**Background**

An integrator that builds and runs automated grocery warehouses needs a load-handling robot for its storage grid. Totes stand in stacks under a lattice of rails. The robot drives on top, stops over a stack, raises one tote into its own body and carries it away. The integrator runs large fleets and services them on site.

**Goals**

- Carry 35 kg, tote included, from any place in a stack of 21 totes, and raise the lowest within 10 s.
- Drive along both rail directions at 3.5 m/s or more, and accelerate at 2 m/s² when laden.
- Change direction within 1.5 s, with any running gear not in use at least 10 mm clear of the rail.
- Make an emergency stop from top speed, laden, within 3 m.
- Work 4 hours on a charge at a mean draw of 200 W.
- Never drop or lower a tote when power fails.
- Let a worn tread be changed without taking the drive apart.

**Constraints**

- Cells are 760 × 560 mm. The robot occupies one cell, and two laden robots in neighbouring cells pass with at least 4 mm between them.
- Height above the rail is at most 1,250 mm, antennas included. Unladen mass is at most 170 kg.
- Totes are 650 × 450 × 360 mm. The top one stands level with the rail. The rim is 10 mm thick, with 22 mm holes at ±300, ±200 mm from the centre and 42 × 12 mm slots at ±130, ±200 mm.
- The recovery crane lifts a laden robot by a 24 mm pin with a 14 mm neck, at the centre of its top. Charging is at 48 V, from above.
- The warehouse is dry, with cardboard dust.
- Volume is 400 robots a year.
- The maker is a medium-sized machinery builder with machining, fabrication and assembly shops, and the usual subcontractors for castings, mouldings, profiles, electronics and surface treatment.

# The design

**Forty-eight millimetres of wall**

The cell settles the layout. Half the 560 mm pitch, less half the 4 mm gap, is 278 mm. The tote takes 225 mm and I give it 5 mm of play, so the cavity is 660 × 460 mm. On the long faces 48 mm remain for wheels, their drive, guides, covers and anything else beside the tote. What doesn't fit there goes above.

Going up, the raised tote hangs with its foot 69 mm above the rail. A deck lies at 500 mm, the hoist shafts at 660, the electronics tray at 732 and the cap at 900. The tallest antenna ends at 1,105 mm.

I design for 150 kg empty, so 185 kg laden: 1,815 N, or 454 N on each of four wheels.

**Driving**

Each direction needs four wheels, so there are eight. A 57 mm servo beside each wheel is wider than the wall. Servos above the cavity would need long belts down to wheels that also move vertically. I put the motor inside the wheel instead: an outer-rotor motor with an 18 mm stack, in a wheel of 160 mm diameter whose face lies 46 mm from the cavity.

Accelerating 185 kg at 2 m/s² takes 370 N, or 370 × 0.08 / 4 = 7.4 N m a wheel, before rolling drag and wheel inertia. The motor gives 6 N m rated and 12 peak. At 50 rad/s the wheel runs 4 m/s. Peak torque brakes with 4 × 12 / 0.08 = 600 N, or 3.2 m/s², so a stop from 4 m/s takes about 2.5 m plus reaction time. Evenly loaded wheels would need a grip of 0.33.

With the centre of mass an estimated 0.5 m up, the robot would tip at 9.81 × 0.197 / 0.5 = 3.9 m/s². Peak torque would brake an empty one at 600 / 150 = 4 m/s², and a nearly empty tote hardly helps. So the drives limit their torque by the weight on board, which the controller takes from the hoist motor's current at each lift and keeps through a restart. The limit rises evenly from 9 N m with no tote to 12 with a full one. With none, 150 × 3 × 0.08 / 4 = 9 N m brakes at 3 m/s² and stops in 4² / (2 × 3) = 2.7 m plus reaction, which may take at most (3 − 2.67) / 4 = 0.08 s if a light tote is to stop within 3 m.

Both distances suppose that no wheel slips, but braking unloads the rear ones. A laden 3 m stop takes 185 × 4² / 6 = 493 N: 300 from the front pair and 193 from the rear, which keeps 907 − 493 × 0.5 / 0.394 = 281 N. That asks a grip of 0.69 and no reaction time; from 3.5 m/s the front pair asks the most, 0.22. So the top speed must come down to 3.5.

A C45 axle carries the stator and two sealed 20 × 37 × 9 bearings. The rubber tread is moulded on a separate aluminium rim, which comes off outward after eight screws. Four other screws keep the magnet ring on the wheel disc meanwhile.

**Changing direction**

Two wheels sit on each 6 mm aluminium carrier, which slides on two upright 12 mm profile rails. One side may carry 1,815 / 2 = 907 N. A vertical screw of 3 mm lead at 35% efficiency would need 907 × 0.003 / (2π × 0.35) = 1.24 N m. A 0.6 N m servo through a 2:1 belt gives 1.2.

So I lay the screw level, with left and right threads, and let its two nuts push the carrier down through 50 mm links. The wheels take weight only at the bottom, where the links stand 15° from upright. There the screw needs 1.24 × tan 15° = 0.33 N m. The thread locks itself at rest, so the lift has no brake.

The full 25 mm stroke moves each nut 31 mm at 75 mm/s, which is 0.42 s. One set goes down, then the other goes up: 0.84 s plus ramps.

**Lifting from 21 totes down**

The lowest tote needs 432 + 20 × 360 = 7,632 mm of travel; I provide 7,800. On a 100 mm drum that is 25 turns. A 3 mm rope would spread over 75 mm and its hanging point would wander as far. Stainless tape, 20 × 0.15 mm, winds on itself between spool flanges 21 mm apart. Its bending stress is about 190,000 × 0.15 / 91 = 313 MPa, and a quarter of the load adds 33 MPa.

Four tapes keep the gripper level. Four motors would need four brakes and constant matching, so one 750 W servo winds all four. Its pinion drives two meshed gears, which turn the two spool shafts in opposite senses through belts. The ratio is 3 × 4 = 12. At 90% efficiency, 2.4 × 12 × 0.9 / 0.05 gives 518 N. Payload, a gripper of about 5 kg and the tapes weigh about 400 N. Mean speed is 1.26 m/s, so the deepest lift takes 6.1 s plus ramps. The motor's 3.2 N m spring brake holds 3.2 × 12 / 0.05 = 768 N.

The gripper is a folded aluminium plate with four pointed pins for the tote's holes. Four pairs of toothed hooks spread under the rim. Each hook lies under its pivot, so weight doesn't swing it back, and worm gear motors hold it without current. Two docking pins enter the deck and stop the raised load from swinging.

**Power and cables**

One 720 Wh pack lasts 720 / 200 = 3.6 h, which is too short. Two give 7.2 h nominal. A battery above the hoist would fit the height, but would put 16 kg at the top of a narrow robot. Flat packs, 17 mm thick, use the long walls above the wheels instead.

Wheel drive boards ride on the carriers, so only two cable loops flex at each lift. A spring reel with 8.5 m of flat cable follows the gripper.

The stop button and a watchdog each open both channels of a safety relay. The drives brake, and after 2 s the contactor and the hoist brake drop.

**Making 400 a year**

Four posts a robot make 1,600 a year, enough for a purpose-made extrusion with the rail seats and flanges in its section. Side walls, deck, gripper plate and lid frame are laser-cut and folded. Hoist cheeks are cut from 15 mm plate, with all bearing seats machined in one set-up. Wheel covers and cap are vacuum-formed ABS, which asks for draft and generous radii. The hoist gears are hobbed and case-hardened. Motors, bearings, profile rails, lead screws, belts, packs, computer and radio are bought. Bearings are sealed, because of the dust.

**Putting it together, and getting back in**

The hoist is built between its cheeks and lowered onto the deck. Walls arrive with their lifts fitted, and then the posts. Each carrier slides in from below and holds its own rails parallel while they are screwed to the posts through it. Tray, batteries, lid and covers follow, and the gripper last.

For service the lid tips up 50° on gas struts, after two quarter-turn latches and four lock screws. Those screws also carry the craned robot. The pin pulls on a yoke, the yoke on two keepers, and the keepers on the lock screws. The yoke sees 46 MPa at its pin hole with a full tote.

**Against the brief**

- Payload 35 kg, 21 totes deep: met by calculation. Lowest tote within 10 s: met, 6.1 s plus ramps.
- Speed: met, 4 m/s against 3.5, and just met once lowered to 3.5. Acceleration: met on peak torque, 7.4 of 12 N m; motor heating over a shift is to be tested.
- Direction change: met, 0.84 of 1.5 s plus ramps. Running gear clear of the rail: met, with idle wheels raised the full 25 mm; their sprung measuring rollers drop about 4 mm, which leaves 21.
- Emergency stop within 3 m: not shown from 4 m/s, where the rear wheels slip, until the speed is lowered; about 2.5 m, or 2.7 m with a light tote, plus reaction if none slipped; missed without supply, at about 4 m. Reaction time and grip on a dusty rail are to be tested.
- Four hours: met, 7.2 h nominal at 200 W.
- Tote held without power: met at rest, by the brake, 768 N against 400, and the hooks; how far a moving tote runs on while the brake closes is to be tested.
- Tread change: met, eight screws.
- One cell: met, 752 × 554 mm at rest. Passing gap: 5.8 mm at the cap's screws and 6 mm between battery panels. Wheels and rollers have 8 mm unladen, but each wheel bends its carrier with 454 × 0.0305 = 14 N m. I estimate 1.2 to 1.5 mm of bow a side, which leaves about 5 mm at steady speed; to be tested. Accelerating at 2 m/s² loads the rear wheels half as much again and leaves 3.5 to 4.4 of the 4 mm needed; an emergency stop loads the front ones more still. So the carriers must be stiffer. Build tolerance and side play on the rails narrow every gap, and are still to be added up.
- Height: met, 1,105 of 1,250 mm. Mass: 150 kg estimated of 170 allowed, to be weighed.
- Crane pin and charging from above: fitted; a proof lift of the laden robot is to be tested.
- Dust: bearings are sealed and the hoist gears cased; the bare lead screws still need wipers and the vents filters, neither yet in the model.

I accept none of the weak spots: they hold up the release until they are settled. The model still lacks the lower top speed, the stiffer carriers, the wheel brakes, the second contactor, the screw wipers and the vent filters. There are no friction brakes on the wheels. If a drive loses its supply it shorts its motor, and I estimate about 4 m to stop; the robot parks on both wheel sets. That is from 4 m/s; from 3.5 the same mean force would still take about 3.1 m. To stop within 3 m the wheels need spring-applied brakes, released by current. From 4 m/s they would have to add 185 × 4² × (1/6 − 1/8) = 123 N, or 2.5 N m a wheel if all four grip; from 3.5 m/s most of that is a reserve for the time they take to close and for slip at the rear. Where they fit in 48 mm of wall, and how hard they may bite before an empty robot tips, has to be worked out. A single contactor cuts the power, and a welded one shows only at the next reset. A second contactor must go in series, with its mirror contact in the same reset loop. The front battery's leads cross the free place beside the first, and the controller board has a socket for one coil only; where the second stands and how it is wired have to be worked out. Run-ups draw about 40 A for moments through a 30 A main fuse; its melting curve must be checked against them, or a slower fuse chosen. The slack-tape sensors help only in the first metre; further down, the tapes' own weight keeps the coils tight, and how to notice a gripper that catches there has to be worked out.

design.py (build123d, millimetres) builds the pieces and their assembly, and ends with product, the parts list, where each made piece names the folder of its shop programs. Part 1 of 5:

FILE: design.py
"""Single-cell grid warehouse robot: eight hub-motor wheels on four lifting carriers, a tape hoist and a tote gripper.

Pieces of a wall are drawn as seen from outside: X along the wall, Y up from the rail, Z outward from the cavity's face.
"""

from collections import defaultdict, namedtuple
from functools import cache
from math import acos, asin, atan2, cos, degrees, hypot, pi, radians, sin, sqrt, tan

from build123d import *


# Cavity and tote
CAVITY_X, CAVITY_Y = 330, 230  # half sizes
TOTE = (650, 450, 360)  # the grid's standard tote
TOTE_WALL, TOTE_RIM, TOTE_RIM_T = 3, 40, 10

# Frame
POST_SECTION = [(309, 238), (317, 238), (317, 262), (320, 262), (320, 275), (306, 275), (306, 256), (287, 256), (287, 249), (309, 249)]
POST_FOOT, POST_TOP = 19, 804
POST_SCREW_U, POST_SCREW_Z = 252.5, (545, 668, 790)
SHEET, SHEET_R = 3, 3  # stainless walls, brackets and lid, and their bend radius
WALL_OUT = -10
WALL_IN = WALL_OUT - SHEET
END_WALL_TOP, EAR_IN, EAR_OUT, EAR_FOOT = 756, 240, 261, 525
CORNER_U, CORNER_Z, CORNER_FLANGE = 198, (588, 645, 702), (574, 716)
DECK_Z, DECK_T, DECK_R, DECK_FLANGE = 500, 4, 5, 31
DECK_TOP = DECK_Z + DECK_T
DECK_SCREW_Z = 523
GROMMET_U, GROMMET_Z, GROMMET_HOLE = 60, 690, 30
FAN_Z, FAN_SIZE, FAN_PITCH, FAN_DEPTH = 716, 60, 50, 15
TOP_RAIL_HALF, TOP_RAIL_Z, TOP_RAIL_H = 285, 721, 20
TOP_RAIL_FRONT, TOP_RAIL_BACK = (-190, -95, 0, 95, 190), (-250, -130, 130, 250)
EARTH_SCREW = (120, 738)

# Size 12 miniature profile rail (MGN12) with long blocks
RAIL_W, RAIL_H, BLOCK_W, BLOCK_H, BLOCK_L, BLOCK_SCREWS = 12, 8, 27, 13, 45, (20, 20)
UPRIGHT_Z, UPRIGHT_RAIL = 330, (340, (-150, -75, 75, 150))  # length, screws
CROSS_RAIL = (220, (-100, -25, 25, 100))
GUIDE_Z, BLOCK_THREAD, GUIDE_HOLE, GUIDE_BORE, GUIDE_SCREW_SUNK = (207, 440), 3.5, 3.8, 8, 3

# The two kinds of wall
Side = namedtuple("Side", "name out wheel_u rail_u plate_half plate_top cover_half cover_top cover_back raised deck_screws")
LONG = Side("Long", CAVITY_Y, 205, 294, 311, 490, 301, 255, 27, 0, (-270, -40, 200, 270))
SHORT = Side("Short", CAVITY_X, 197, 245, 261, 490, 264, 497, 7, 12, (-180, -40, 185))
WALLS = {"front": (LONG, 0), "right": (SHORT, 90), "back": (LONG, 180), "left": (SHORT, 270)}
CARRIER_T, CARRIER_FOOT = 6, 30
ENTRY_INSET, ENTRY_W, ENTRY_TOP, ENTRY_SCREW_Z = 52, 20, 110, (50, 95)  # guides at the cavity's mouth
ENTRY_FLARE, ENTRY_LIP = 30, 18.5  # they catch a tote 12 mm aside and leave it 2 mm of play

# Wheel
WHEEL_R, WHEEL_BACK, WHEEL_FACE = 80, 8, 46
TREAD_FROM, TYRE_FACE, TYRE_STEP_R = 22, 45, 73
RIM_R, RIM_BORE_R, RIM_LIP_R, RIM_LIP = 71.5, 68.5, 60, 43
RIM_SCREW_R, RIM_SCREWS = 65, 8
WHEEL_BEARING, WHEEL_BEARING_AT = (20, 37, 9, 25), 18  # 6904: bore, outside, width, over the inner ring
HUB_R, HUB_END, DISC_BACK = 23, 15, 39
FLANGE_R, FLANGE_TOP, STATOR_PILOT_R, AXLE_END = 38, 12, 27, 39.5
AXLE_SCREW_R, STATOR_SCREW_R = 20, 32
AIR_GAP_R, STACK = 61, (16, 34)
ROTOR_BORE_R, ROTOR_SPAN, ROTOR_SCREW_R = AIR_GAP_R + 0.5, (15, 40), 64.5
LEAD_R, LEAD_ANGLE, LEAD_SLOT, LEAD_BED_R = 47, 65, (40, 136), 92  # the motor's leads lie in a slot of the carrier

# Odometer roller; places are measured from its centre
ROLLER_R, ROLLER_INSET, ROLLER_HUB_R, ROLLER_BACK = 35, 113, 32, 33
ARM_BACK, ARM_T, ARM_PIVOT, ARM_STOP, ARM_STOP_HOLE = 26.5, 5, (56, 12), (70, 12), 6
SPRING_U, SPRING_SEAT, SPRING_FITTED, SPRING_D, SPRING_WIRE = 42, 19, 17, 8, 0.8
BRACKET_U, BRACKET_TOP, BRACKET_SCREWS = (36, 76), 44, [(43, 10), (66, 30)]
ARM_SWING = round(2 * degrees(asin((ARM_STOP_HOLE - 4) / 4 / (ARM_STOP[0] - ARM_PIVOT[0]))), 1)
LASER_U, LASER_SCREW_Z = 70, (39, 59)

# Wheel lift
STROKE, LINK, LINK_DOWN, LINK_R = 25, 50, 15, 8
OUTER_LINK_T, INNER_LINK_T, LINK_PLAY, PIN_D, PIN_THREAD, BUSH_D = 3, 5, 0.5, 8, 6, 10
PIN_U, PIN_Z, NUT_DROP, NUT_REACH = 110, 512, 22, 12
SCREW_Z, SCREW_W = round(PIN_Z + LINK * cos(radians(LINK_DOWN)) + NUT_DROP, 1), 5
NUT_HALF, NUT_LENGTH, NUT_D, NUT_GUIDE, NUT_TOP = 13, 20, 20, 26, 19
LEAD, JOURNAL_U, SCREW_END = 3, 122, 162
BEAM_Z, BEAM_H, BEAM_W, BEAM_SCREWS = SCREW_Z + NUT_TOP + BLOCK_H, 20, 30, (-112, -45, 45, 112)
PILLOW_T, PILLOW_DROP, PILLOW_SCREWS = 12, 16, (-8, 8)
LIFT_MOTOR_U, LIFT_MOTOR_Z, LIFT_MOTOR_W, LIFT_FOOT_U, LIFT_FOOT_Z = 127, 550, -48, (88, 108), 543
NEMA23, NEMA23_PILOT, NEMA23_HOLES = 57, 38.1, 47.14
LIFT_TEETH, LIFT_PULLEY_U = (12, 24), 135
NUT_FACE = round(JOURNAL_U - PIN_U - NUT_REACH + LINK * sin(radians(LINK_DOWN)), 1)  # with the wheels down, it meets the bearing block
LIFT_STOP, STOP_Z, STOP_SCREWS = (20, 30, 17), 546, (-8, 8)
GUARD, GUARD_AT, GUARD_SCREWS = (370, 112, 35), (0, 588), [(u, v) for u in (-175, 175) for v in (-30, 30)]
SENSOR_U, SENSOR_Z, SENSOR_GAP = -156, 540, 1

# Drive boards and the way of their cables
DRIVE_BOARD = (96, 84, [(-43, -37), (43, -37), (-43, 12), (43, 12)])
WHEEL_DRIVE_AT, LIFT_DRIVE_AT = [(-51, 134), (51, 134)], (-58, 575)
PCB, STANDOFF, BUS_SOCKET_X, SOCKET_PEG = 1.6, 12, 34, 6.6
SADDLE_U, SADDLE_Z, SADDLE_PITCH, LOOM = 107, 265, 22, 7
LOOP_U, LOOP_FOOT, LOOP_HEAD_U = 216, (205, 478), 135

# Covers
COVER_FACE, COVER_T, COVER_DRAFT, COVER_EDGE, COVER_HOLE = 45, 3, 3, 6, 5.5
COVER_FOOT, COVER_SHOULDER, ARCH, ROLLER_ARCH = 26, 173, 92, 40
GRID_PITCH, GRID_ROW, GRID_COLUMNS, GRID_ROWS = 44.5, 44, 11, 4
RECESS, RECESS_DEPTH, RECESS_Z = 26, 2, 384
LOW_SCREW, SLIM_HEAD = (0, 42), (8, 0.9, 2)  # across, high, key: this head stands in the passing gap, where a laden carrier bows outward
SHORT_COVER_SCREWS = [(u * GRID_PITCH, RECESS_Z + v * GRID_ROW) for u, v in ((-5, 1.5), (5, 1.5), (-5, -1.5), (5, -1.5), (0, 0.5), (0, -1.5))]
COVER_BOSSES = [(-245, 225), (245, 225)]
STRIP, STRIP_Z, STRIP_BACK, STRIP_SCREW_U = (570, 38), 271, 20, (-245, 0, 245)
NOTCH, NOTCHES = (26, 20), [(-LOOP_U, SHORT.cover_top), (LOOP_U, SHORT.cover_top), (LASER_U + 5, COVER_FOOT)]  # ways for cables and the laser
VENT_SIZE, VENT_Z, VENT_CORNER, VENT_FACE, VENT_DEPTH = (542, 228), 640, 36, 38, 14
VENT_HOLE, VENT_GRID_Z, VENT_SLOT_Z = 20, 637, (538, 590)
VENT_SCREWS = [(u, z) for u in (-199, 199) for z in (555, 735)]

# Battery
PANEL, PANEL_Z, PANEL_T, PANEL_FACE, PANEL_DEPTH = (560, 428), 495, 1.5, 47, 18.5
PLATE_BACK, PLATE_T, PLATE_HALF, PLATE_SCREW_U, PLATE_SCREW_Z = 26, 2, 305, 295, (395, 495, 595)
CLAMP, CLAMP_Z, CLAMP_PITCH = (20, 46, 8), (305, 705), 26
PACK_T, PACK_SCREWS = 17, [(u, z) for u in (-250, 250) for z in (305, 495, 685)]
PANEL_SCREW_Z, PANEL_SCREW_W, PACK_LEAD_Z = (350, 640), 35, 688

# Hoist
HOIST_Z, SPOOL_X, SPOOL_Y, HOIST_TRAVEL = 660, 228, 185, 7800  # the 21st tote of a stack lies 7632 down
MODULE, BACKLASH, PINION_TEETH, GEAR_TEETH, HOIST_TEETH = 2, 0.15, 20, 60, (20, 80)
COUNTER_X = MODULE * GEAR_TEETH / 2
MOTOR_X = COUNTER_X + MODULE * (GEAR_TEETH + PINION_TEETH) / 2
GEAR_HUB_R, PINION_HUB_R = 11, 16
CHEEK_IN, CHEEK_T, CHEEK_TOP, CHEEK_FEET, CHEEK_MOUNT_X, TIE_BAR = 133, 15, 717, (-215, 0, 215), 200, (190, 545)
CHEEK_MID = CHEEK_IN + CHEEK_T / 2
SPOOL_BEARING, COUNTER_BEARING, SCREW_BEARING = (20, 42, 12, 27), (15, 32, 9, 20.4), (8, 22, 7, 12.5)
MOTOR_FLANGE, MOTOR_PILOT, MOTOR_PCD, MOTOR_SHAFT = 80, 70, 90, 19  # the usual 80 mm servo flange
CORE_R, WOUND_R, SPOOL_R, SPOOL_W, SPOOL_CHEEK, TAPE_W, TAPE_T = 45.5, 50, 55, 26, 2.5, 20, 0.15
MEAN_R = (WOUND_R + sqrt(WOUND_R**2 - HOIST_TRAVEL * TAPE_T / pi)) / 2  # of the coil, over the whole travel
SHROUD_R, SHROUD_T, SHROUD_FOOT, SHROUD_SCREWS = 54, 15, 14, (-20, 20)
SLACK_SENSORS = [(s * SPOOL_X, s * SPOOL_Y) for s in (-1, 1)]  # a gripper that catches at the grid's mouth slackens one of two opposite tapes; lower down their own weight keeps them taut
CASE_BACK_T, CASE_DEPTH, CASE_WALL, CASE_GAP, CASE_SCREWS = 2, 31, 3, 2, [(x, z) for x in (-118, 0, 118) for z in (-45, 45)]
WHEELS_FROM, WHEELS_TO = 151, 168  # the plane of gears and belts
SPOOL_FROM, SPOOL_TO = SPOOL_Y - SPOOL_W / 2, SPOOL_Y + SPOOL_W / 2
KEYS = {15: (5, 3, 2.3), 19: (6, 3.5, 2.8), 20: (6, 3.5, 2.8)}  # DIN 6885: width, depth in the shaft, depth in the hub
SPOOL_KEY, COUNTER_KEY = (40, 173), (16, 157)  # length, middle
TAPE_X, TAPE_SCREW_SUNK = SPOOL_X + WOUND_R, 0.3
IDLER_X, IDLER_Z, IDLER_D, IDLER_THROW, IDLER_HUB = 88, 625, 28, 4, 24  # under the slack span of each belt
REEL_X, REEL_R, REEL_RISE, REEL_FOOT, REEL_SCREWS = -65, 70, 72, (-90, -15), [(-80, 0), (-25, 0)]

# Gripper
GRIPPER, GRIPPER_Z, GRIPPER_T, GRIPPER_R, GRIPPER_FLANGE = (640, 440), 432, 3, 4, 30
GRIPPER_TOP = GRIPPER_Z + GRIPPER_T
ANGLE, ANGLE_T = 40, 6
GUIDE_PIN_AT, GUIDE_PIN_D, GUIDE_PIN_L = (300, 200), 20, 70
SHOE, SHOE_T, SHOE_BEVEL = 38, 15, 5
DOCK_PINS, DOCK_PIN_L, DOCK_PLAY = [(157, 60), (-157, -60)], 105, 0.5
LATCH_X, LATCH_Y, LATCH_RISE, LATCH_SWING, LATCH_SPAN = 130, 197, 24, 18, (-84, 38)
WING_TEETH, LATCH_TEETH, WING_T, WING_GAP, LATCH_SHAFT, HOOK_PLAY = 26, 12, 5, 0.5, 6, 3
WING_U = MODULE * WING_TEETH / 2
PINION_U = -WING_U - MODULE * LATCH_TEETH
WING_FOOT = LATCH_RISE + GRIPPER_T + HOOK_PLAY + TOTE_RIM_T
WING_BACK, LATCH_STOP_UP, LATCH_STOP_D = [(-6.5, -24), (8, -4)], 13.5, 4
LATCH_FEET, GEARBOX_HOLES = (-68, 24), [(u, v) for u in (-24, 9) for v in (-9, 9)]
FOOT_HOLE, FOOT_STUD, TAPE_SCREWS, TAPE_SCREW_RISE = 26, 15, (-14, 14), 25
GRIPPER_BOARD, GRIPPER_BOARD_X = (80, 70, [(u, v) for u in (-35, 35) for v in (-30, 30)]), -90
ANCHOR_SCREWS, HOME_SENSOR_X, HOME_GAP, TOTE_SENSOR_AT, BUFFER = (-8, 32), 30, 18, (-300, 0), (20, 25)  # the home sensor stands beyond the buffers' stroke
LANDING_AT, PLUNGER_D, PLUNGER_L, PLUNGER_OUT, PLUNGER_STROKE = (-40, -200), 4, 12, 2.5, 3  # the rim of a landed tote pushes the plunger in, that of a hanging one is clear of it

# Electronics tray
MOUNT, TRAY, TRAY_T, TRAY_EAR = 15, (510, 330), SHEET, (198, 197)
TRAY_Z = CHEEK_TOP + MOUNT
POWER_BOARD = (170, 120, [(u, v) for u in (-80, 0, 80) for v in (-55, 0, 55)])
WALL_PORTS = {"front": -60, "right": -35, "back": 55, "left": 35}  # along the power board's edges
CONTROL_BOARD = (100, 70, [(u, v) for u in (-45, 45) for v in (-30, 30)])
TRAY_BOARDS = {"Power board": (POWER_BOARD, Pos(0, 0)), "Controller board": (CONTROL_BOARD, Pos(-170, -95)), "Hoist drive board": (DRIVE_BOARD, Pos(-142, 115) * Rot(0, 0, 180))}
TRAY_UNITS = {"Computer": ((110, 100, 42), (190, 75)), "Converter": ((90, 55, 28), (190, -100)), "Contactor": ((46, 46, 50), (60, -135)),
              "Safety relay": ((99, 22.5, 85), (138, -152))}
RESISTOR, RESISTOR_X, RESISTOR_TAB, RESISTOR_SCREW_Y = (60, 165, 30), 110, (15, 2), 75

# Lid and cap
CAP_ROWS = [(806, 354, 275.5, 56), (832, 352.5, 274, 55), (900, 339, 261, 42)]  # height, half length, half width, corner
CAP_TOP, CAP_T, CAP_EDGE, CAP_SCREW_Z, CAP_SCREW_Y = 900, 3, 8, 820, 95
LID_TOP, LID_X, LID_Y, BAND_FOOT, BAND_HALF, SKIRT_FOOT, SKIRT_HALF = 836, 320, 271, 764, 238, 808, 280
HINGE_X, HINGE_Z, HINGE_Y, HINGE_L, HINGE_SCREWS, HINGE_REACH = -324, 760, 138, 78, (-28, 0, 28), 14
LID_OPEN = 50
STRUT_LOW, STRUT_HIGH, STRUT_Y = (-158, 743), (115, 816), 244
TURN_LATCH_Z = 752
CAM_W, CAM_D, CAM_FLATS, CAM_T, TURN_LATCH_STEM = -11, 34, 22, 6, 10.5
LOCK_U, LOCK_Z, LOCK_HEAD = 75, 785, 20
LOCK_THREAD, LOCK_DOG, LOCK_TURNS, LOCK_NUT_HOLE = 11, (8, 7), 8, 14
YOKE, KEEPER_T, KEEPER_NECK, KEEPER_SCREWS = (40, 30), 5, 40, (-10, 10)
YOKE_HALF, YOKE_Z = CAVITY_Y + WALL_OUT + CAM_W - (CAM_T + KEEPER_T) / 2, CAP_TOP - CAP_T - YOKE[1] / 2
BOSS_HALF, BOSS_FLAT, BOSS_T, BOSS_BEVEL = 150, 90, 12, 9
LIFT_PIN_TOP, LIFT_PIN_D, LIFT_PIN_HOLE = 1000, 24, 25
CONTACT, CONTACT_X, CONTACT_SCREW_Y = (50, 110, 4), 80, 35
CONSOLE, CONSOLE_AT, CONSOLE_T = (190, 140), (-230, -166), 2
STOP_AT, ISOLATOR_AT, START_AT, LAMP_AT, PANEL_HOLE = (-292, -195), (-175, -152), (-265, -125), (277, 155), 22.5
WHIP_AT, STUB_AT, PADDLE_AT, PADDLE_LEAN = (-292, 165), (268, 215), (-242, -188), 12
RADIO, RADIO_AT = (120, 80, 26), (-110, 150)
WIRE_WINDOW, TRIM_L, TRIM_Y = (-165, -40, -150, 75), 190, -37.5

UP, DOWN, EAST, WEST, NORTH, SOUTH = (0, 0, 1), (0, 0, -1), (1, 0, 0), (-1, 0, 0), (0, 1, 0), (0, -1, 0)
BOTH = (-1, 1)
TIGHT, CHEEK_TIGHT, SHAFT_TIGHT = 0.02, 0.01, 0.01  # interference in a housing (N7), in the stiff hoist cheeks (M7) and on a shaft (k5)
CLINCH_HOLE = 6.4  # for M5 self-clinching nuts, hardened ones in stainless
ON_BASE = (Align.CENTER, Align.CENTER, Align.MIN)
PITCH = {3: 0.5, 4: 0.7, 5: 0.8, 6: 1, 8: 1.25, 10: 1.5, 12: 1.75}
CLEAR = {3: 3.4, 4: 4.5, 5: 5.5, 6: 6.6, 8: 8.5, 12: 13}


# ---------------------------------------------------------------- sketches and features


def outline(corners, plane=Plane.XY):
    """A sketch through corners (x, y), or (x, y, radius) where they are round."""
    with BuildSketch(plane) as sketch:
        with BuildLine():
            Polyline(*[corner[:2] for corner in corners], close=True)
        make_face()
        for x, y, radius in (corner for corner in corners if len(corner) == 3):
            fillet(sketch.vertices().sort_by_distance((x, y, 0))[0], radius)
    return sketch.sketch


def slab(corners, z0, z1, mode=Mode.ADD):
    extrude(outline(corners, Plane.XY.offset(z0)), z1 - z0, dir=UP, mode=mode)


def turned(profile, mode=Mode.ADD):
    """A half section of (radius, z) points, revolved about Z."""
    revolve(outline(profile, Plane.XZ), Axis.Z, mode=mode)


def ring(inner, outer, z0, z1, mode=Mode.ADD):
    turned([(inner, z0), (outer, z0), (outer, z1), (inner, z1)], mode)


def block(x0, x1, y0, y1, z0, z1, mode=Mode.ADD):
    with Locations(((x0 + x1) / 2, (y0 + y1) / 2, (z0 + z1) / 2)):
        Box(abs(x1 - x0), abs(y1 - y0), abs(z1 - z0), mode=mode)


def hexagon(across, z0, z1, mode=Mode.ADD):
    slab(circle_of(across / sqrt(3), 6), z0, z1, mode)


def rectangle(x0, x1, y0, y1, *radius):
    return [(x0, y0, *radius), (x1, y0, *radius), (x1, y1, *radius), (x0, y1, *radius)]


def centred(size, at=(0, 0), *radius):
    return rectangle(at[0] - size[0] / 2, at[0] + size[0] / 2, at[1] - size[1] / 2, at[1] + size[1] / 2, *radius)


def symmetric(right):
    return right + [(-x, *rest) for x, *rest in reversed(right)]


def polar(radius, angle, about=(0, 0)):
    return (about[0] + radius * cos(radians(angle)), about[1] + radius * sin(radians(angle)))


def circle_of(radius, count, first=0, about=(0, 0)):
    return [polar(radius, first + 360 * k / count, about) for k in range(count)]


def level(points, z):
    return [(x, y, z) for x, y in points]


def shifted(points, by):
    return [(x + by[0], y + by[1]) for x, y in points]


def facing(point, way):
    return Plane(point, z_dir=way).location


def rods(d, length, points, way=UP, mode=Mode.ADD):
    with Locations(*[facing(point, way) for point in points]):
        Cylinder(d / 2, length, align=ON_BASE, mode=mode)


def holes(d, depth, points, way=UP):
    rods(d, depth, points, way, Mode.SUBTRACT)


def blind_threads(m, depth, points, way=UP):
    holes(m, depth, points, way)
    holes(m - PITCH[m], depth + 4 * PITCH[m], points, way)


def countersinks(m, points, way=UP, below=0):
    """For the head of ISO 10642, so far below the face."""
    head = 1.12 * m + below
    with Locations(*[facing(point, way) for point in points]):
        Cone(head, 1, head - 1, align=ON_BASE, mode=Mode.SUBTRACT)


def sunk_holes(m, depth, points, way=UP, below=0):
    holes(CLEAR[m], depth, points, way)
    countersinks(m, points, way, below)


def slot(a, b, width, plane=Plane.XY):
    with BuildSketch(plane) as sketch:
        with Locations(((a[0] + b[0]) / 2, (a[1] + b[1]) / 2)):
            SlotCenterToCenter(hypot(b[0] - a[0], b[1] - a[1]), width, rotation=degrees(atan2(b[1] - a[1], b[0] - a[0])))
    return sketch.sketch


def cut_slot(a, b, width, z0, z1):
    extrude(slot(a, b, width, Plane.XY.offset(z0)), z1 - z0, mode=Mode.SUBTRACT)


def tie_bridges(bridges, z, thickness):
    """Two holes for a cable tie at each (x, y, way of the cable in degrees)."""
    holes(6, thickness, level([polar(6, angle + 90 * s, (x, y)) for x, y, angle in bridges.values() for s in BOTH], z))


def flange(a, b, height, thickness, radius, way=UP):
    """A bend and its leg, with 1 mm of the flat. a to b is the outer corner line; the sheet lies to its left, seen against way."""
    along = Vector(b) - Vector(a)
    outward = along.normalized().cross(Vector(way))
    flat = -radius - thickness - 1
    section = [(flat, 0), (0, 0, radius + thickness), (0, height), (-thickness, height), (-thickness, thickness, radius), (flat, thickness)]
    extrude(outline(section, Plane(a, x_dir=outward, z_dir=-along)), along.length, dir=along.normalized())


def folded_tray(half_x, half_y, z, thickness, radius, ends, sides, way=UP):
    """A sheet with four flanges; ends and sides are (half length, height), z is its outer face."""
    back, s = radius + thickness + 1, way[2]
    block(back - half_x, half_x - back, back - half_y, half_y - back, z, z + s * thickness)
    for k in BOTH:
        flange((k * half_x, -k * s * ends[0], z), (k * half_x, k * s * ends[0], z), ends[1], thickness, radius, way)
        flange((k * s * sides[0], k * half_y, z), (-k * s * sides[0], k * half_y, z), sides[1], thickness, radius, way)


def gear_outline(teeth, pressure=20, backlash=BACKLASH, first=0, plane=Plane.XY):
    """Involute teeth of the common module; the first stands at the angle first."""
    pitch = MODULE * teeth / 2
    base, tip, root = pitch * cos(radians(pressure)), pitch + MODULE, pitch - 1.25 * MODULE
    start = max(base, root)

    def half(r):
        involute = lambda angle: tan(angle) - angle
        return degrees((pi * MODULE / 2 - backlash) / (2 * pitch) + involute(radians(pressure)) - involute(acos(base / r)))

    flanks = [(start, (start + pitch) / 2, pitch), (pitch, (pitch + tip) / 2, tip)] if teeth < 40 else [(start, pitch, tip)]
    with BuildSketch(plane) as sketch:
        with BuildLine():
            for k in range(teeth):
                at, step = first + 360 * k / teeth, 360 / teeth
                for s in BOTH:
                    for radii in flanks:
                        ThreePointArc(*[polar(r, at + s * half(r)) for r in radii])
                    if start > root:
                        Line(polar(root, at + s * half(start)), polar(start, at + s * half(start)))
                ThreePointArc(polar(tip, at - half(tip)), polar(tip, at), polar(tip, at + half(tip)))
                Line(polar(root, at + half(start)), polar(root, at + step - half(start)))
        make_face()
    return sketch.sketch


def keyed_bore(d, z0, z1, lead_in=0.5):
    width, _, depth = KEYS[d]
    r = d / 2
    turned([(0, z0), (r + lead_in, z0), (r, z0 + lead_in), (r, z1 - lead_in), (r + lead_in, z1), (0, z1)], Mode.SUBTRACT)
    block(0, r + depth, -width / 2, width / 2, z0, z1, Mode.SUBTRACT)


def key_outline(d, length, middle):
    width, depth, _ = KEYS[d]
    return slot((0, middle - (length - width) / 2), (0, middle + (length - width) / 2), width, Plane.YZ.offset(d / 2 - depth))


def formed_body(corners, face, back, inset=0):
    """The drafted body of a formed cover, or with inset the room inside it."""
    with BuildPart() as body:
        with BuildSketch(Plane.XY.offset(back)):
            add(outline(corners))
            offset(amount=(face - back) * tan(radians(COVER_DRAFT)) - inset)
        extrude(amount=face - back - inset, taper=COVER_DRAFT)
        fillet(body.edges().group_by(Axis.Z)[-1], COVER_EDGE - inset)
    return body.part


def cap_body(inset=0, trim=0):
    """With inset, the room inside; trim carries the skirt on below the rim."""
    rim, knee, top = CAP_ROWS
    foot = [a + (a - b) * trim / (knee[0] - rim[0]) for a, b in zip(rim, knee)]
    with BuildPart() as body:
        for z, half_x, half_y, corner in (foot, knee, top):
            with BuildSketch(Plane.XY.offset(min(z, CAP_TOP - inset))):
                RectangleRounded(2 * (half_x - inset), 2 * (half_y - inset), corner - inset)
        loft(ruled=True)
        fillet(body.edges().group_by(Axis.Z)[-1], CAP_EDGE - inset)
    return body.part


def wall_frame(name):
    side, turn = WALLS[name]
    return Rot(0, 0, turn) * Plane.XZ.offset(side.out).location


def roller_at(side):
    return (ROLLER_INSET - side.wheel_u, ROLLER_R)


def lead_angle(hand):
    """The leads of both wheels of a carrier rise toward its middle."""
    return 90 + hand * (90 - LEAD_ANGLE)


def unit_screws(size, at=(0, 0)):
    return shifted([(s * (size[0] / 2 - 8), s * (size[1] / 2 - 8)) for s in BOTH], at)


def latch_frames():
    """X along the tote's rim, Y up from the wings' pivots, Z outward from the bracket's face."""
    return [Rot(0, 0, turn) * Pos(s * LATCH_X, 0, GRIPPER_TOP + LATCH_RISE) * Plane.XZ.offset(LATCH_Y).location for turn in (0, 180) for s in BOTH]


def tape_frames():
    """X across the tape, Y up from the gripper frame, Z outward from the bracket's face."""
    return [Rot(0, 0, turn) * Pos(s * SPOOL_Y, 0, GRIPPER_TOP) * Plane.XZ.offset(TAPE_X).location for turn in (90, 270) for s in BOTH]


def point(frame, *xyz):
    return [round(v, 3) for v in (frame * Pos(*xyz)).position]


def way_of(frame, way):
    return [round(v, 5) for v in (frame * Pos(*way)).position - frame.position]


# ---------------------------------------------------------------- frame

# Cable ties: x, y and the way of the cable in degrees
WALL_TIES = {**{s: (s * LOOP_HEAD_U, GROMMET_Z, 0) for s in BOTH}, "motor": (12, 648, -35), "sensors": (-128, 548, -70)}
DECK_TIES = {"home": (20, -85, 45), "rise": (-45, -110, 0)}
TRAY_TIES = {"front": (-60, -135, 90), "right": (225, -50, 0), "back": (55, 135, 90), "left": (-225, 50, 0), "under": (-140, 35, 0),
             "trunk 1": (-90, -90, 0), "trunk 2": (15, -90, 0), "trunk 3": (95, -90, 0), "fan": (185, -12, 10),
             "heavy 1": (-125, -42, 0), "heavy 2": (-205, -42, 0), "signals": (-240, -110, 0), "data 1": (20, 90, 0), "data 2": (-75, 90, 0), "data 3": (-215, 90, 0),
             "slack 1": (-45, 152, 0), "slack 2": (95, 152, 0), "slack 3": (165, 152, 0)}
LID_TIES = {"heavy": (-200, -42, 0), "signals": (-200, -110, 0), "data": (-200, 90, 0), "lamp 1": (-28, 30, 90), "lamp 2": (110, 0, 0), "lamp 3": (240, 0, 0),
            "swivel 1": (-245, 45, 90), "swivel 2": (-235, -75, 90), "rod 1": (60, 150, 0), "rod 2": (175, 165, 15), "buttons": (-195, -85, 0)}
GRIPPER_TIES = {1: (-145, -105, 45), 2: (-20, -95, 135), 3: (15, 65, 25), "far": (130, 115, 25), 4: (-75, 100, 50), "tote": (-200, 0, 0), "landing": (-50, -110, 90)}
TRAY_GROMMETS = [(-145, -5), (-95, -130), (RESISTOR_X, 20)]


@cache
def make_post():
    """The post at +X, +Y, in the robot's own axes."""
    seat_x, seat_y = CAVITY_X - BLOCK_H, CAVITY_Y + CARRIER_T + BLOCK_H
    flange_t = CAVITY_Y + PLATE_BACK - seat_y
    rail_z = [UPRIGHT_Z + z for z in UPRIGHT_RAIL[1]]
    clamp_z = [z + s * CLAMP_PITCH / 2 for z in CLAMP_Z for s in BOTH]
    with BuildPart() as post:
        slab(POST_SECTION, POST_FOOT, POST_TOP)
        holes(3, 8, [(seat_x, SHORT.rail_u, z) for z in rail_z], WEST)
        holes(3, flange_t, [(LONG.rail_u, seat_y, z) for z in rail_z], NORTH)
        holes(5, flange_t, [(PLATE_SCREW_U, seat_y, z) for z in (*PLATE_SCREW_Z, *clamp_z)], NORTH)
        blind_threads(5, 11, [(seat_x, POST_SCREW_U, z) for z in POST_SCREW_Z], WEST)
    return post.part


@cache
def make_mirrored_post():
    with BuildPart() as post:
        mirror(make_post(), Plane.YZ)
    return post.part


def lift_openings(side):
    """What every wall has for its lift, its drive board and the deck"""
    for u in BEAM_SCREWS:  # the lift centres itself on its carrier before these screws are tightened
        cut_slot((u - 1, BEAM_Z + BEAM_H / 2), (u + 1, BEAM_Z + BEAM_H / 2), CLEAR[5], WALL_IN, WALL_OUT)
    holes(6.2, SHEET, [(u, DECK_SCREW_Z, WALL_IN) for u in side.deck_screws])
    holes(CLEAR[5], SHEET, [(0, STOP_Z + z, WALL_IN) for z in STOP_SCREWS])
    holes(8, SHEET, [(SENSOR_U, SENSOR_Z + z, WALL_IN) for z in (0, STROKE)])
    holes(4.2, SHEET, level(shifted(DRIVE_BOARD[2], LIFT_DRIVE_AT), WALL_IN))
    holes(GROMMET_HOLE, SHEET, [(s * GROMMET_U, GROMMET_Z, WALL_IN) for s in BOTH])
    tie_bridges(WALL_TIES, WALL_IN, SHEET)
    for u in LIFT_FOOT_U:
        cut_slot((u, LIFT_FOOT_Z - 3), (u, LIFT_FOOT_Z + 3), CLEAR[5], WALL_IN, WALL_OUT)
    slab(rectangle(LIFT_PULLEY_U + 4, SCREW_END + 4, SCREW_Z - 36, SCREW_Z + 20, 4), WALL_IN, WALL_OUT, Mode.SUBTRACT)


@cache
def make_side_wall():
    half = CAVITY_X + WALL_IN
    flat = half - SHEET - SHEET_R - 1
    with BuildPart() as wall:
        slab(rectangle(-flat, flat, DECK_Z, POST_TOP, 3), WALL_IN, WALL_OUT)
        for s in BOTH:
            a, b = CORNER_FLANGE[::-s]
            flange((s * half, a, WALL_OUT), (s * half, b, WALL_OUT), 31, SHEET, SHEET_R, DOWN)
            holes(CLINCH_HOLE, SHEET, [(s * half, z, CORNER_U - CAVITY_Y) for z in CORNER_Z], (-s, 0, 0))
        lift_openings(LONG)
        holes(CLEAR[5], SHEET, [(u, TOP_RAIL_Z, WALL_IN) for u in TOP_RAIL_BACK])
        holes(GROMMET_HOLE, SHEET, [(0, PACK_LEAD_Z, WALL_IN)])
        holes(CLINCH_HOLE, SHEET, [(s * STRUT_LOW[0], STRUT_LOW[1], WALL_IN) for s in BOTH])
        holes(PANEL_HOLE, SHEET, [(0, TURN_LATCH_Z, WALL_IN)])
        holes(LOCK_NUT_HOLE, SHEET, [(s * LOCK_U, LOCK_Z, WALL_IN) for s in BOTH])
        holes(4, SHEET, level([EARTH_SCREW], WALL_IN))
    return wall.part


@cache
def make_end_wall():
    inner = CAVITY_Y + WALL_OUT
    with BuildPart() as wall:
        slab(symmetric([(inner, DECK_Z, 3), (inner, EAR_FOOT, 3), (EAR_OUT, EAR_FOOT, 3), (EAR_OUT, POST_TOP, 3), (EAR_IN, POST_TOP, 3), (EAR_IN, END_WALL_TOP, 3)]), WALL_IN, WALL_OUT)
        lift_openings(SHORT)
        holes(CLEAR[5], SHEET, [(s * POST_SCREW_U, z, WALL_IN) for s in BOTH for z in POST_SCREW_Z])
        holes(CLEAR[5], SHEET, [(s * CORNER_U, z, WALL_IN) for s in BOTH for z in CORNER_Z])
        holes(4, SHEET, level(VENT_SCREWS + shifted(GUARD_SCREWS, GUARD_AT) + centred((FAN_PITCH, FAN_PITCH), (0, FAN_Z)), WALL_IN))
        holes(4, SHEET, [(s * HINGE_Y + u, HINGE_Z - HINGE_REACH, WALL_IN) for s in BOTH for u in HINGE_SCREWS])
        for v in range(-24, 25, 8):  # the fan's grille
            half = sqrt((FAN_SIZE / 2 - 4.5) ** 2 - v**2)
            cut_slot((-half, FAN_Z + v), (half, FAN_Z + v), 5, WALL_IN, WALL_OUT)
    return wall.part


@cache
def make_deck():
    half_x, half_y = CAVITY_X + WALL_IN, CAVITY_Y + WALL_IN
    with BuildPart() as deck:
        folded_tray(half_x, half_y, 0, DECK_T, DECK_R, (half_y - 16, DECK_FLANGE), (half_x - 16, DECK_FLANGE))
        for name, (side, _) in WALLS.items():
            frame = wall_frame(name)
            holes(CLINCH_HOLE, DECK_T, [point(frame, u, DECK_SCREW_Z - DECK_Z, WALL_IN) for u in side.deck_screws], way_of(frame, DOWN))
        for x, y in centred((2 * TAPE_X, 2 * SPOOL_Y)):
            slab(centred((16, TAPE_W + 8), (x, y), 4), 0, DECK_T, Mode.SUBTRACT)
        holes(CLEAR[6], DECK_T, [(x, s * CHEEK_MID, 0) for x in CHEEK_FEET for s in BOTH])
        holes(CLEAR[6], DECK_T, level(centred((2 * LATCH_X, 2 * LATCH_Y - ANGLE_T)), 0))
        holes(CLEAR[5], DECK_T, level(REEL_SCREWS, 0))
        holes(CLEAR[5], DECK_T, [(RESISTOR_X, s * RESISTOR_SCREW_Y, 0) for s in BOTH])
        holes(GUIDE_PIN_D + 2 * DOCK_PLAY, DECK_T, level(DOCK_PINS, 0))
        holes(20, DECK_T, [(0, 0, 0)])
        holes(8, DECK_T, [(HOME_SENSOR_X, 0, 0)])
        tie_bridges(DECK_TIES, 0, DECK_T)
    return deck.part


@cache
def make_top_rail():
    with BuildPart() as rail:
        block(-TOP_RAIL_HALF, TOP_RAIL_HALF, -TOP_RAIL_H / 2, TOP_RAIL_H / 2, WALL_OUT, PLATE_BACK)
        blind_threads(5, 10, [(u, 0, PLATE_BACK) for u in TOP_RAIL_FRONT], DOWN)
        blind_threads(5, 11, [(u, 0, WALL_OUT) for u in TOP_RAIL_BACK])
    return rail.part


# ---------------------------------------------------------------- wheel

BEARINGS_END = WHEEL_BEARING_AT + 2 * WHEEL_BEARING[2]
ROTOR_SCREWS = circle_of(ROTOR_SCREW_R, 4, 180 / RIM_SCREWS)  # they keep the rotor on the disc while a rim is changed


@cache
def make_axle():
    seat, pilot, step = (WHEEL_BEARING[0] + SHAFT_TIGHT) / 2, STATOR_PILOT_R - 0.03, FLANGE_TOP + 1.5
    with BuildPart() as axle:
        turned([(5, 1), (9.47, 1), (9.97, 1.5), (9.97, CARRIER_T), (FLANGE_R, CARRIER_T), (FLANGE_R, FLANGE_TOP), (pilot, FLANGE_TOP), (pilot, step - 0.5), (pilot - 0.5, step),
                (12, step), (12, WHEEL_BEARING_AT), (seat, WHEEL_BEARING_AT), (seat, AXLE_END - 0.6), (seat - 0.6, AXLE_END), (5, AXLE_END)])
        ring(9.5, seat, BEARINGS_END, BEARINGS_END + 1.3, Mode.SUBTRACT)  # DIN 471, 20 mm
        holes(5, step - CARRIER_T, level(circle_of(AXLE_SCREW_R, 4, 45), CARRIER_T))
        sunk_holes(4, FLANGE_TOP - CARRIER_T, level(circle_of(STATOR_SCREW_R, 3), CARRIER_T))
    return axle.part


@cache
def make_rim():
    with BuildPart() as rim:
        turned([(RIM_BORE_R + 0.6, WHEEL_BACK), (RIM_R, WHEEL_BACK), (RIM_R, WHEEL_FACE - 0.5), (RIM_R - 0.5, WHEEL_FACE), (RIM_LIP_R, WHEEL_FACE), (RIM_LIP_R, RIM_LIP), (RIM_BORE_R, RIM_LIP), (RIM_BORE_R, WHEEL_BACK + 0.6)])
        sunk_holes(3, WHEEL_FACE - RIM_LIP, level(circle_of(RIM_SCREW_R, RIM_SCREWS), WHEEL_FACE), DOWN)
    return rim.part


@cache
def make_wheel_disc():
    seat, edge, boss, face = (WHEEL_BEARING[1] - TIGHT) / 2, RIM_BORE_R - 0.03, RIM_LIP_R - 0.2, WHEEL_FACE - 0.5
    spigot, shoulder = ROTOR_BORE_R - 0.02, ROTOR_SPAN[1]  # for the rotor
    with BuildPart() as disc:
        turned([(seat - 2, HUB_END), (HUB_R - 0.5, HUB_END), (HUB_R, HUB_END + 0.5), (HUB_R, DISC_BACK), (spigot - 0.3, DISC_BACK), (spigot, DISC_BACK + 0.3), (spigot, shoulder), (edge, shoulder),
                (edge, RIM_LIP - 0.3), (edge - 0.3, RIM_LIP), (boss, RIM_LIP), (boss, face), (seat + 0.5, face), (seat, face - 0.5), (seat, WHEEL_BEARING_AT), (seat - 2, WHEEL_BEARING_AT)])
        ring(seat, 19.5, BEARINGS_END, BEARINGS_END + 1.6, Mode.SUBTRACT)  # DIN 472, 37 mm
        holes(CLEAR[3], RIM_LIP - shoulder, level(circle_of(RIM_SCREW_R, RIM_SCREWS), shoulder))
        sunk_holes(3, RIM_LIP - shoulder, level(ROTOR_SCREWS, RIM_LIP), DOWN)
    return disc.part


@cache
def make_tyre():
    with BuildPart() as tyre:  # the tread runs in one track of the grid's double rail, and the skirt passes 7 mm over its lip
        turned([(RIM_R, WHEEL_BACK + 1), (TYRE_STEP_R - 0.3, WHEEL_BACK + 1), (TYRE_STEP_R, TREAD_FROM), (WHEEL_R, TREAD_FROM), (WHEEL_R, TYRE_FACE, 3), (RIM_R, TYRE_FACE)])
    return tyre.part


# ---------------------------------------------------------------- carriers and odometer


def carrier_ties(side):
    ties = {"loop": (*LOOP_FOOT, 30), "run": (145, 370, 27), "motor": (side.wheel_u - 70, 226, -45)}  # u, z, lean outward
    return {(label, s): (s * u, z, 90 - s * lean) for label, (u, z, lean) in ties.items() for s in BOTH}


def guide_screws(side):
    return [p for s in BOTH for z in GUIDE_Z for p in centred(BLOCK_SCREWS, (s * side.rail_u, z))]


def entry_places(side):
    return [s * (side.wheel_u - ENTRY_INSET) for s in BOTH]


SADDLE_SCREWS = [(s * SADDLE_U + k * SADDLE_PITCH / 2, SADDLE_Z) for s in BOTH for k in BOTH]
STRIP_SCREWS = [(u, SADDLE_Z) for u in STRIP_SCREW_U]


def carrier_plate(side):
    top, lug, flag, striker = side.plate_top, PIN_Z + 11, SENSOR_Z + 6, STOP_Z - LIFT_STOP[1] / 2 - STROKE
    roller = roller_at(side)
    with BuildPart() as plate:
        slab([(-side.plate_half, CARRIER_FOOT, 20), (side.plate_half, CARRIER_FOOT, 20), (side.plate_half, top, 10),
              (PIN_U + 20, top, 4), (PIN_U + 10, lug, 8), (PIN_U - 10, lug, 8), (PIN_U - 20, top, 4),
              (13, top, 4), (13, striker, 3), (-13, striker, 3), (-13, top, 4),
              (20 - PIN_U, top, 4), (10 - PIN_U, lug, 8), (SENSOR_U + 19, lug, 3), (SENSOR_U + 19, flag, 2), (SENSOR_U - 6, flag, 2), (SENSOR_U - 6, flag - 12, 2), (SENSOR_U + 10, flag - 12, 3), (SENSOR_U + 10, top, 4),
              (-side.plate_half, top, 10)], 0, CARRIER_T)
        for s in BOTH:
            axle = (s * side.wheel_u, WHEEL_R)
            slab(rectangle(s * 15, s * 92, 295, 455, 12), 0, CARRIER_T, Mode.SUBTRACT)
            if side is LONG:
                slab(rectangle(s * 205, s * 262, 295, 455, 12), 0, CARRIER_T, Mode.SUBTRACT)
            cut_slot(polar(LEAD_SLOT[0] + 6, lead_angle(s), axle), polar(LEAD_SLOT[1], lead_angle(s), axle), 14, 0, CARRIER_T)
            holes(20, CARRIER_T, level([axle], 0))
            sunk_holes(5, CARRIER_T, level(circle_of(AXLE_SCREW_R, 4, 45 + lead_angle(s), axle), 0))
        holes(GUIDE_HOLE, CARRIER_T, level(guide_screws(side), 0))  # wide, so that the blocks take the spacing of the posts
        holes(GUIDE_BORE, GUIDE_SCREW_SUNK, level(guide_screws(side), 0 if side is LONG else CARRIER_T - GUIDE_SCREW_SUNK))
        holes(9, CARRIER_T, [(s * side.rail_u, UPRIGHT_Z + z - side.raised, 0) for s in BOTH for z in UPRIGHT_RAIL[1]])  # the rails' screws go in through these
        sunk_holes(4, CARRIER_T, level(shifted(BRACKET_SCREWS, roller) + (COVER_BOSSES if side is LONG else []), 0))
        holes(BUSH_D, CARRIER_T, [(s * PIN_U, PIN_Z, 0) for s in BOTH])
        holes(4.2, CARRIER_T, level([p for at in WHEEL_DRIVE_AT for p in shifted(DRIVE_BOARD[2], at)], 0))
        holes(4, CARRIER_T, level([LOW_SCREW] + SADDLE_SCREWS + (SHORT_COVER_SCREWS if side is SHORT else STRIP_SCREWS), 0))
        holes(3, CARRIER_T, [(u, z, 0) for u in entry_places(side) for z in ENTRY_SCREW_Z])
        holes(3, CARRIER_T, [(LASER_U, z, 0) for z in LASER_SCREW_Z])
        tie_bridges(carrier_ties(side), 0, CARRIER_T)
    return plate.part


@cache
def make_long_carrier():
    return carrier_plate(LONG)


@cache
def make_short_carrier():
    return carrier_plate(SHORT)


@cache
def make_entry_guide():
    """It lies on the carrier's inner face, and flares out under the carrier's foot."""
    centre, lean = (CARRIER_FOOT, SHEET_R), 180 - ENTRY_FLARE
    inner, outer = ([polar(r, 270 - ENTRY_FLARE * part, centre) for part in (0, 0.5, 1)] for r in (SHEET_R, SHEET_R + SHEET))
    with BuildPart() as guide:
        with BuildSketch(Plane.YZ):
            with BuildLine():
                Polyline(inner[0], (ENTRY_TOP, 0), (ENTRY_TOP, -SHEET), outer[0])
                ThreePointArc(*outer)
                Polyline(outer[2], polar(ENTRY_LIP, lean, outer[2]), polar(ENTRY_LIP, lean, inner[2]), inner[2])
                ThreePointArc(*inner)
            make_face()
        extrude(amount=ENTRY_W / 2, both=True)
        sunk_holes(3, SHEET, [(0, z, -SHEET) for z in ENTRY_SCREW_Z])
    return guide.part


@cache
def make_roller():
    with BuildPart() as roller:
        turned([(3.5, ROLLER_BACK), (ROLLER_HUB_R, ROLLER_BACK), (ROLLER_HUB_R, WHEEL_FACE), (27, WHEEL_FACE), (25, WHEEL_FACE - 2), (3, WHEEL_FACE - 2), (3, ROLLER_BACK + 0.5)])
    return roller.part


@cache
def make_roller_tyre():
    with BuildPart() as tyre:
        turned([(ROLLER_HUB_R, ROLLER_BACK + 1), (ROLLER_R, ROLLER_BACK + 1), (ROLLER_R, TYRE_FACE, 1.5), (ROLLER_HUB_R, TYRE_FACE)])
    return tyre.part


@cache
def make_roller_arm():
    tail = ARM_STOP[0] + 7
    with BuildPart() as arm:
        slab([(-16, -15, 14), (10, -15, 12), (34, 4, 10), (tail, 4, 4), (tail, SPRING_SEAT + 1, 4), (SPRING_U + 7, SPRING_SEAT + 1), (SPRING_U + 5, SPRING_SEAT), (SPRING_U + 1.5, SPRING_SEAT), (SPRING_U + 1.5, SPRING_SEAT + 4),
              (SPRING_U - 1.5, SPRING_SEAT + 4), (SPRING_U - 1.5, SPRING_SEAT), (-16, SPRING_SEAT, 16)], 0, ARM_T)
        holes(9, ARM_T, [(0, 0, 0)])
        holes(6, ARM_T, level([ARM_PIVOT], 0))
        holes(ARM_STOP_HOLE, ARM_T, level([ARM_STOP], 0))
        sunk_holes(3, ARM_T, level(circle_of(10, 2), ARM_T), DOWN)
    return arm.part


@cache
def make_roller_spring():
    with BuildPart() as spring:
        ring(SPRING_D / 2 - SPRING_WIRE, SPRING_D / 2, 0, SPRING_FITTED)
    return spring.part


BRACKET_BASE, BRACKET_FLOOR = rectangle(*BRACKET_U, 2, BRACKET_TOP, 2), 22
BRACKET_PAD = rectangle(ARM_PIVOT[0] - 7, BRACKET_U[1], 2, 22, 2)
BRACKET_LUG, BRACKET_LUG_TOP = rectangle(BRACKET_U[0], SPRING_U + 7, SPRING_SEAT + SPRING_FITTED, BRACKET_TOP, 2), 34


@cache
def make_roller_bracket():
    lug, pad = SPRING_SEAT + SPRING_FITTED, ARM_BACK - 0.5
    with BuildPart() as bracket:
        slab(BRACKET_BASE, CARRIER_T, BRACKET_FLOOR)
        slab(BRACKET_PAD, BRACKET_FLOOR, pad)
        slab(BRACKET_LUG, BRACKET_FLOOR, BRACKET_LUG_TOP)
        holes(5, pad - CARRIER_T, level([ARM_PIVOT], CARRIER_T))
        holes(4 - TIGHT, pad - CARRIER_T, level([ARM_STOP], CARRIER_T))
        blind_threads(4, 8, level(BRACKET_SCREWS, CARRIER_T))
        holes(4, BRACKET_TOP - lug, [(SPRING_U, lug, ARM_BACK + ARM_T / 2)], NORTH)
    return bracket.part


# ---------------------------------------------------------------- wheel lift

PILLOW_U = JOURNAL_U + PILLOW_T / 2
PILLOW_OUTLINE = [(-14.5, -PILLOW_DROP, 8), (14.5, -PILLOW_DROP, 8), (14.5, BEAM_Z - SCREW_Z), (-14.5, BEAM_Z - SCREW_Z)]
NUT_TAIL, TONGUE_TIP, TONGUE_FOOT = -NUT_GUIDE - 13, -NUT_REACH - 9, -NUT_DROP - 9
NUT_SECTION = [(TONGUE_TIP, TONGUE_FOOT, 8), (-2, TONGUE_FOOT, 6), (NUT_FACE, -NUT_HALF), (NUT_FACE, NUT_TOP), (NUT_TAIL, NUT_TOP), (NUT_TAIL, NUT_TOP - 5), (-NUT_LENGTH / 2, NUT_TOP - 5, 2),
               (-NUT_LENGTH / 2, -NUT_HALF), (TONGUE_TIP, -NUT_HALF, 8)]


@cache
def make_lift_beam():
    half = JOURNAL_U + PILLOW_T
    with BuildPart() as beam:
        block(-half, half, 0, BEAM_H, WALL_OUT, WALL_OUT + BEAM_W)
        blind_threads(5, 11, [(u, BEAM_H / 2, WALL_OUT) for u in BEAM_SCREWS])
        blind_threads(3, 6, [(u, 0, SCREW_W) for u in CROSS_RAIL[1]], NORTH)
        holes(CLEAR[5], BEAM_H, [(s * PILLOW_U, 0, SCREW_W + w) for s in BOTH for w in PILLOW_SCREWS], NORTH)
    return beam.part


@cache
def make_bearing_block():
    """The lead screw lies along Z."""
    top, seat, depth = BEAM_Z - SCREW_Z, (SCREW_BEARING[1] - TIGHT) / 2, SCREW_BEARING[2]
    with BuildPart() as pillow:
        slab(PILLOW_OUTLINE, 0, PILLOW_T)
        turned([(0, 0), (seat + 0.5, 0), (seat, 0.5), (seat, depth), (seat - 2, depth), (seat - 2, PILLOW_T), (0, PILLOW_T)], Mode.SUBTRACT)
        blind_threads(5, 12, [(w, top, PILLOW_T / 2) for w in PILLOW_SCREWS], SOUTH)
    return pillow.part

@cache
def make_right_nut_block():
    with BuildPart() as nut:
        slab(NUT_SECTION, -NUT_HALF, NUT_HALF)
        for beside_tongue in ((-NUT_HALF, -SCREW_W), (CARRIER_T - SCREW_W, NUT_HALF)):
            block(NUT_TAIL, NUT_LENGTH, -2 * NUT_DROP, -NUT_HALF, *beside_tongue, Mode.SUBTRACT)
        holes(NUT_D, NUT_FACE + NUT_LENGTH / 2, [(NUT_FACE, 0, 0)], WEST)
        holes(5, NUT_TOP, [(0, NUT_TOP, 0)], SOUTH)
        holes(BUSH_D, CARRIER_T, [(-NUT_REACH, -NUT_DROP, -SCREW_W)])
        holes(CLEAR[3], 5, [(u, NUT_TOP, w) for u, w in centred(BLOCK_SCREWS, (-NUT_GUIDE, 0))], SOUTH)
    return nut.part


@cache
def make_left_nut_block():
    with BuildPart() as nut:
        mirror(make_right_nut_block(), Plane.YZ)
    return nut.part


@cache
def make_lift_stop():
    with BuildPart() as stop:
        Box(*LIFT_STOP, align=ON_BASE)
        holes(5, LIFT_STOP[2], [(0, z, 0) for z in STOP_SCREWS])
    return stop.part


@cache
def make_belt_guard():
    """On the end walls it keeps fingers in the vents from the belt, the screw, the nuts and the links."""
    x, y, back = GUARD[0] / 2, GUARD[1] / 2, 2 * PANEL_T + 1
    with BuildPart() as guard:
        block(back - x, x - back, -y, y - back, 0, PANEL_T)
        for a, b in (((x, y - 5), (x, 1 - y)), ((5 - x, y), (x - 5, y)), ((-x, 1 - y), (-x, y - 5))):
            flange((*a, PANEL_T), (*b, PANEL_T), GUARD[2], PANEL_T, PANEL_T, DOWN)
        holes(CLEAR[4], PANEL_T, level(GUARD_SCREWS, 0))
    return guard.part


def link_plate(thickness, eye):
    with BuildPart() as link:
        extrude(slot((0, 0), (LINK, 0), 2 * LINK_R), thickness)
        holes(eye, thickness, [(0, 0, 0), (LINK, 0, 0)])
    return link.part


@cache
def make_link():
    return link_plate(OUTER_LINK_T, PIN_D)


@cache
def make_tapped_link():
    return link_plate(INNER_LINK_T, PIN_THREAD)


@cache
def make_motor_bracket():
    """The motor's axis is Z and its face lies on z = 0; the foot stands toward +X."""
    foot = WALL_IN - LIFT_MOTOR_W
    with BuildPart() as bracket:
        slab(rectangle(-30, foot - SHEET - SHEET_R - 1, -30, 30, 3), 0, SHEET)
        flange((foot, 15, SHEET), (foot, -24, SHEET), 52, SHEET, SHEET_R, DOWN)
        holes(NEMA23_PILOT + 0.3, SHEET, [(0, 0, 0)])
        holes(CLEAR[4], SHEET, level(centred((NEMA23_HOLES, NEMA23_HOLES)), 0))
        holes(CLINCH_HOLE, SHEET, [(foot, LIFT_MOTOR_Z - LIFT_FOOT_Z, u - LIFT_MOTOR_U) for u in LIFT_FOOT_U], WEST)
    return bracket.part


# ---------------------------------------------------------------- hoist


def cheek_corners(foot=DECK_TOP):
    return symmetric([(SPOOL_X + 17, foot), (SPOOL_X + 17, HOIST_Z - 50, 10), (SPOOL_X + 34, HOIST_Z - 30, 10), (SPOOL_X + 34, CHEEK_TOP, 25)])


def cheek_blank(foot=DECK_TOP):
    with BuildPart() as blank:
        slab(cheek_corners(foot), 0, CHEEK_T)
        for s in BOTH:
            slab(rectangle(s * 20, s * 165, DECK_TOP + 25, HOIST_Z - 58, 15), 0, CHEEK_T, Mode.SUBTRACT)
            holes(CLEAR[6], CHEEK_T, [(s * TIE_BAR[0], TIE_BAR[1], 0)])
    return blank.part


@cache
def make_hoist_cheek():
    with BuildPart() as cheek:
        add(cheek_blank())
        for s in BOTH:
            holes(MOTOR_PILOT, CHEEK_T, [(s * MOTOR_X, HOIST_Z, 0)])
            holes(6, CHEEK_T, [(s * (IDLER_X - IDLER_THROW), IDLER_Z, 0)])
            holes(5, CHEEK_T, level(circle_of(MOTOR_PCD / 2, 4, 45, (s * MOTOR_X, HOIST_Z)), 0))
            for x, (_, outside, width, _) in ((SPOOL_X, SPOOL_BEARING), (COUNTER_X, COUNTER_BEARING)):
                holes(outside - CHEEK_TIGHT, width, [(s * x, HOIST_Z, 0)])
                holes(outside - 5, CHEEK_T, [(s * x, HOIST_Z, 0)])
                with Locations((s * x, HOIST_Z, 0)):
                    Cone(outside / 2 + 0.5, outside / 2 - 0.5, 1, align=ON_BASE, mode=Mode.SUBTRACT)
        blind_threads(6, 14, [(x, DECK_TOP, CHEEK_T / 2) for x in CHEEK_FEET], NORTH)
        blind_threads(4, 10, [(s * CHEEK_MOUNT_X, CHEEK_TOP, CHEEK_T / 2) for s in BOTH], SOUTH)
        holes(5, CHEEK_T, level(shifted(CASE_SCREWS, (0, HOIST_Z)), 0))
    return cheek.part


@cache
def make_tie_bar():
    with BuildPart() as bar:
        Cylinder(10, 2 * CHEEK_IN)
        for s in BOTH:
            blind_threads(6, 12, [(0, 0, s * CHEEK_IN)], (0, 0, -s))
    return bar.part


def keyed_shaft(bearing, end, key):
    """Its ends stop short of the hubs, so that the end screws clamp them against the bearings."""
    d, past, end = bearing[0], CHEEK_IN + bearing[2], end - 0.5
    seat, r = (d + SHAFT_TIGHT) / 2, d / 2 - 0.01
    half = [(d / 2 + 2.5, CHEEK_IN), (seat, CHEEK_IN), (seat, past), (r, past + 1), (r, end - 0.8), (r - 0.8, end), (0, end)]
    with BuildPart() as shaft:
        turned(half + [(x, -z) for x, z in reversed(half)])
        for s in BOTH:
            extrude(key_outline(d, key[0], s * key[1]), d, mode=Mode.SUBTRACT)
            blind_threads(6, 15, [(0, 0, s * end)], (0, 0, -s))
    return shaft.part


@cache
def make_spool_shaft():
    return keyed_shaft(SPOOL_BEARING, SPOOL_TO, SPOOL_KEY)


@cache
def make_countershaft():
    return keyed_shaft(COUNTER_BEARING, WHEELS_TO, COUNTER_KEY)


def spur_gear(teeth, bore, hub_r, hub_from):
    """The teeth start at z = 0; the hub reaches back to its shoulder."""
    # hob, broach and turning tool leave radii in the inside corners, which are drawn sharp
    width, back = WHEELS_TO - WHEELS_FROM, hub_from - WHEELS_FROM
    with BuildPart() as gear:
        extrude(gear_outline(teeth), width, dir=UP)
        ring(0, hub_r, back, 0)
        keyed_bore(bore, back, width)
        if teeth == GEAR_TEETH:
            holes(24, width, level(circle_of(35, 6), 0))
    return gear.part


@cache
def make_hoist_gear():
    return spur_gear(GEAR_TEETH, COUNTER_BEARING[0], GEAR_HUB_R, CHEEK_IN + COUNTER_BEARING[2] + 1)


@cache
def make_hoist_pinion():
    return spur_gear(PINION_TEETH, MOTOR_SHAFT, PINION_HUB_R, CHEEK_IN + 5)


GEARS = [(-COUNTER_X, GEAR_TEETH, GEAR_HUB_R), (COUNTER_X, GEAR_TEETH, GEAR_HUB_R), (MOTOR_X, PINION_TEETH, PINION_HUB_R)]
CASE_POCKETS = [(x, MODULE * (teeth + 2) + 2 * CASE_GAP) for x, teeth, _ in GEARS]


def case_corners():
    high, low = (d / 2 + CASE_WALL for _, d in CASE_POCKETS[1:])
    half = [(MOTOR_X + low, low - 3, 15), (MOTOR_X - low, high, 20), (-COUNTER_X - high, high, 20)]
    return half + [(x, -z, r) for x, z, r in reversed(half)]


@cache
def make_gear_case():
    """It holds the grease that the three gears run in, and is bedded on its back plate with flange sealant."""
    with BuildPart() as case:
        slab(case_corners(), 0, CASE_DEPTH)
        for x, d in CASE_POCKETS:
            holes(d, CASE_DEPTH - CASE_WALL, [(x, 0, 0)])
        holes(CLEAR[5], CASE_DEPTH, level(CASE_SCREWS, 0))
    return case.part
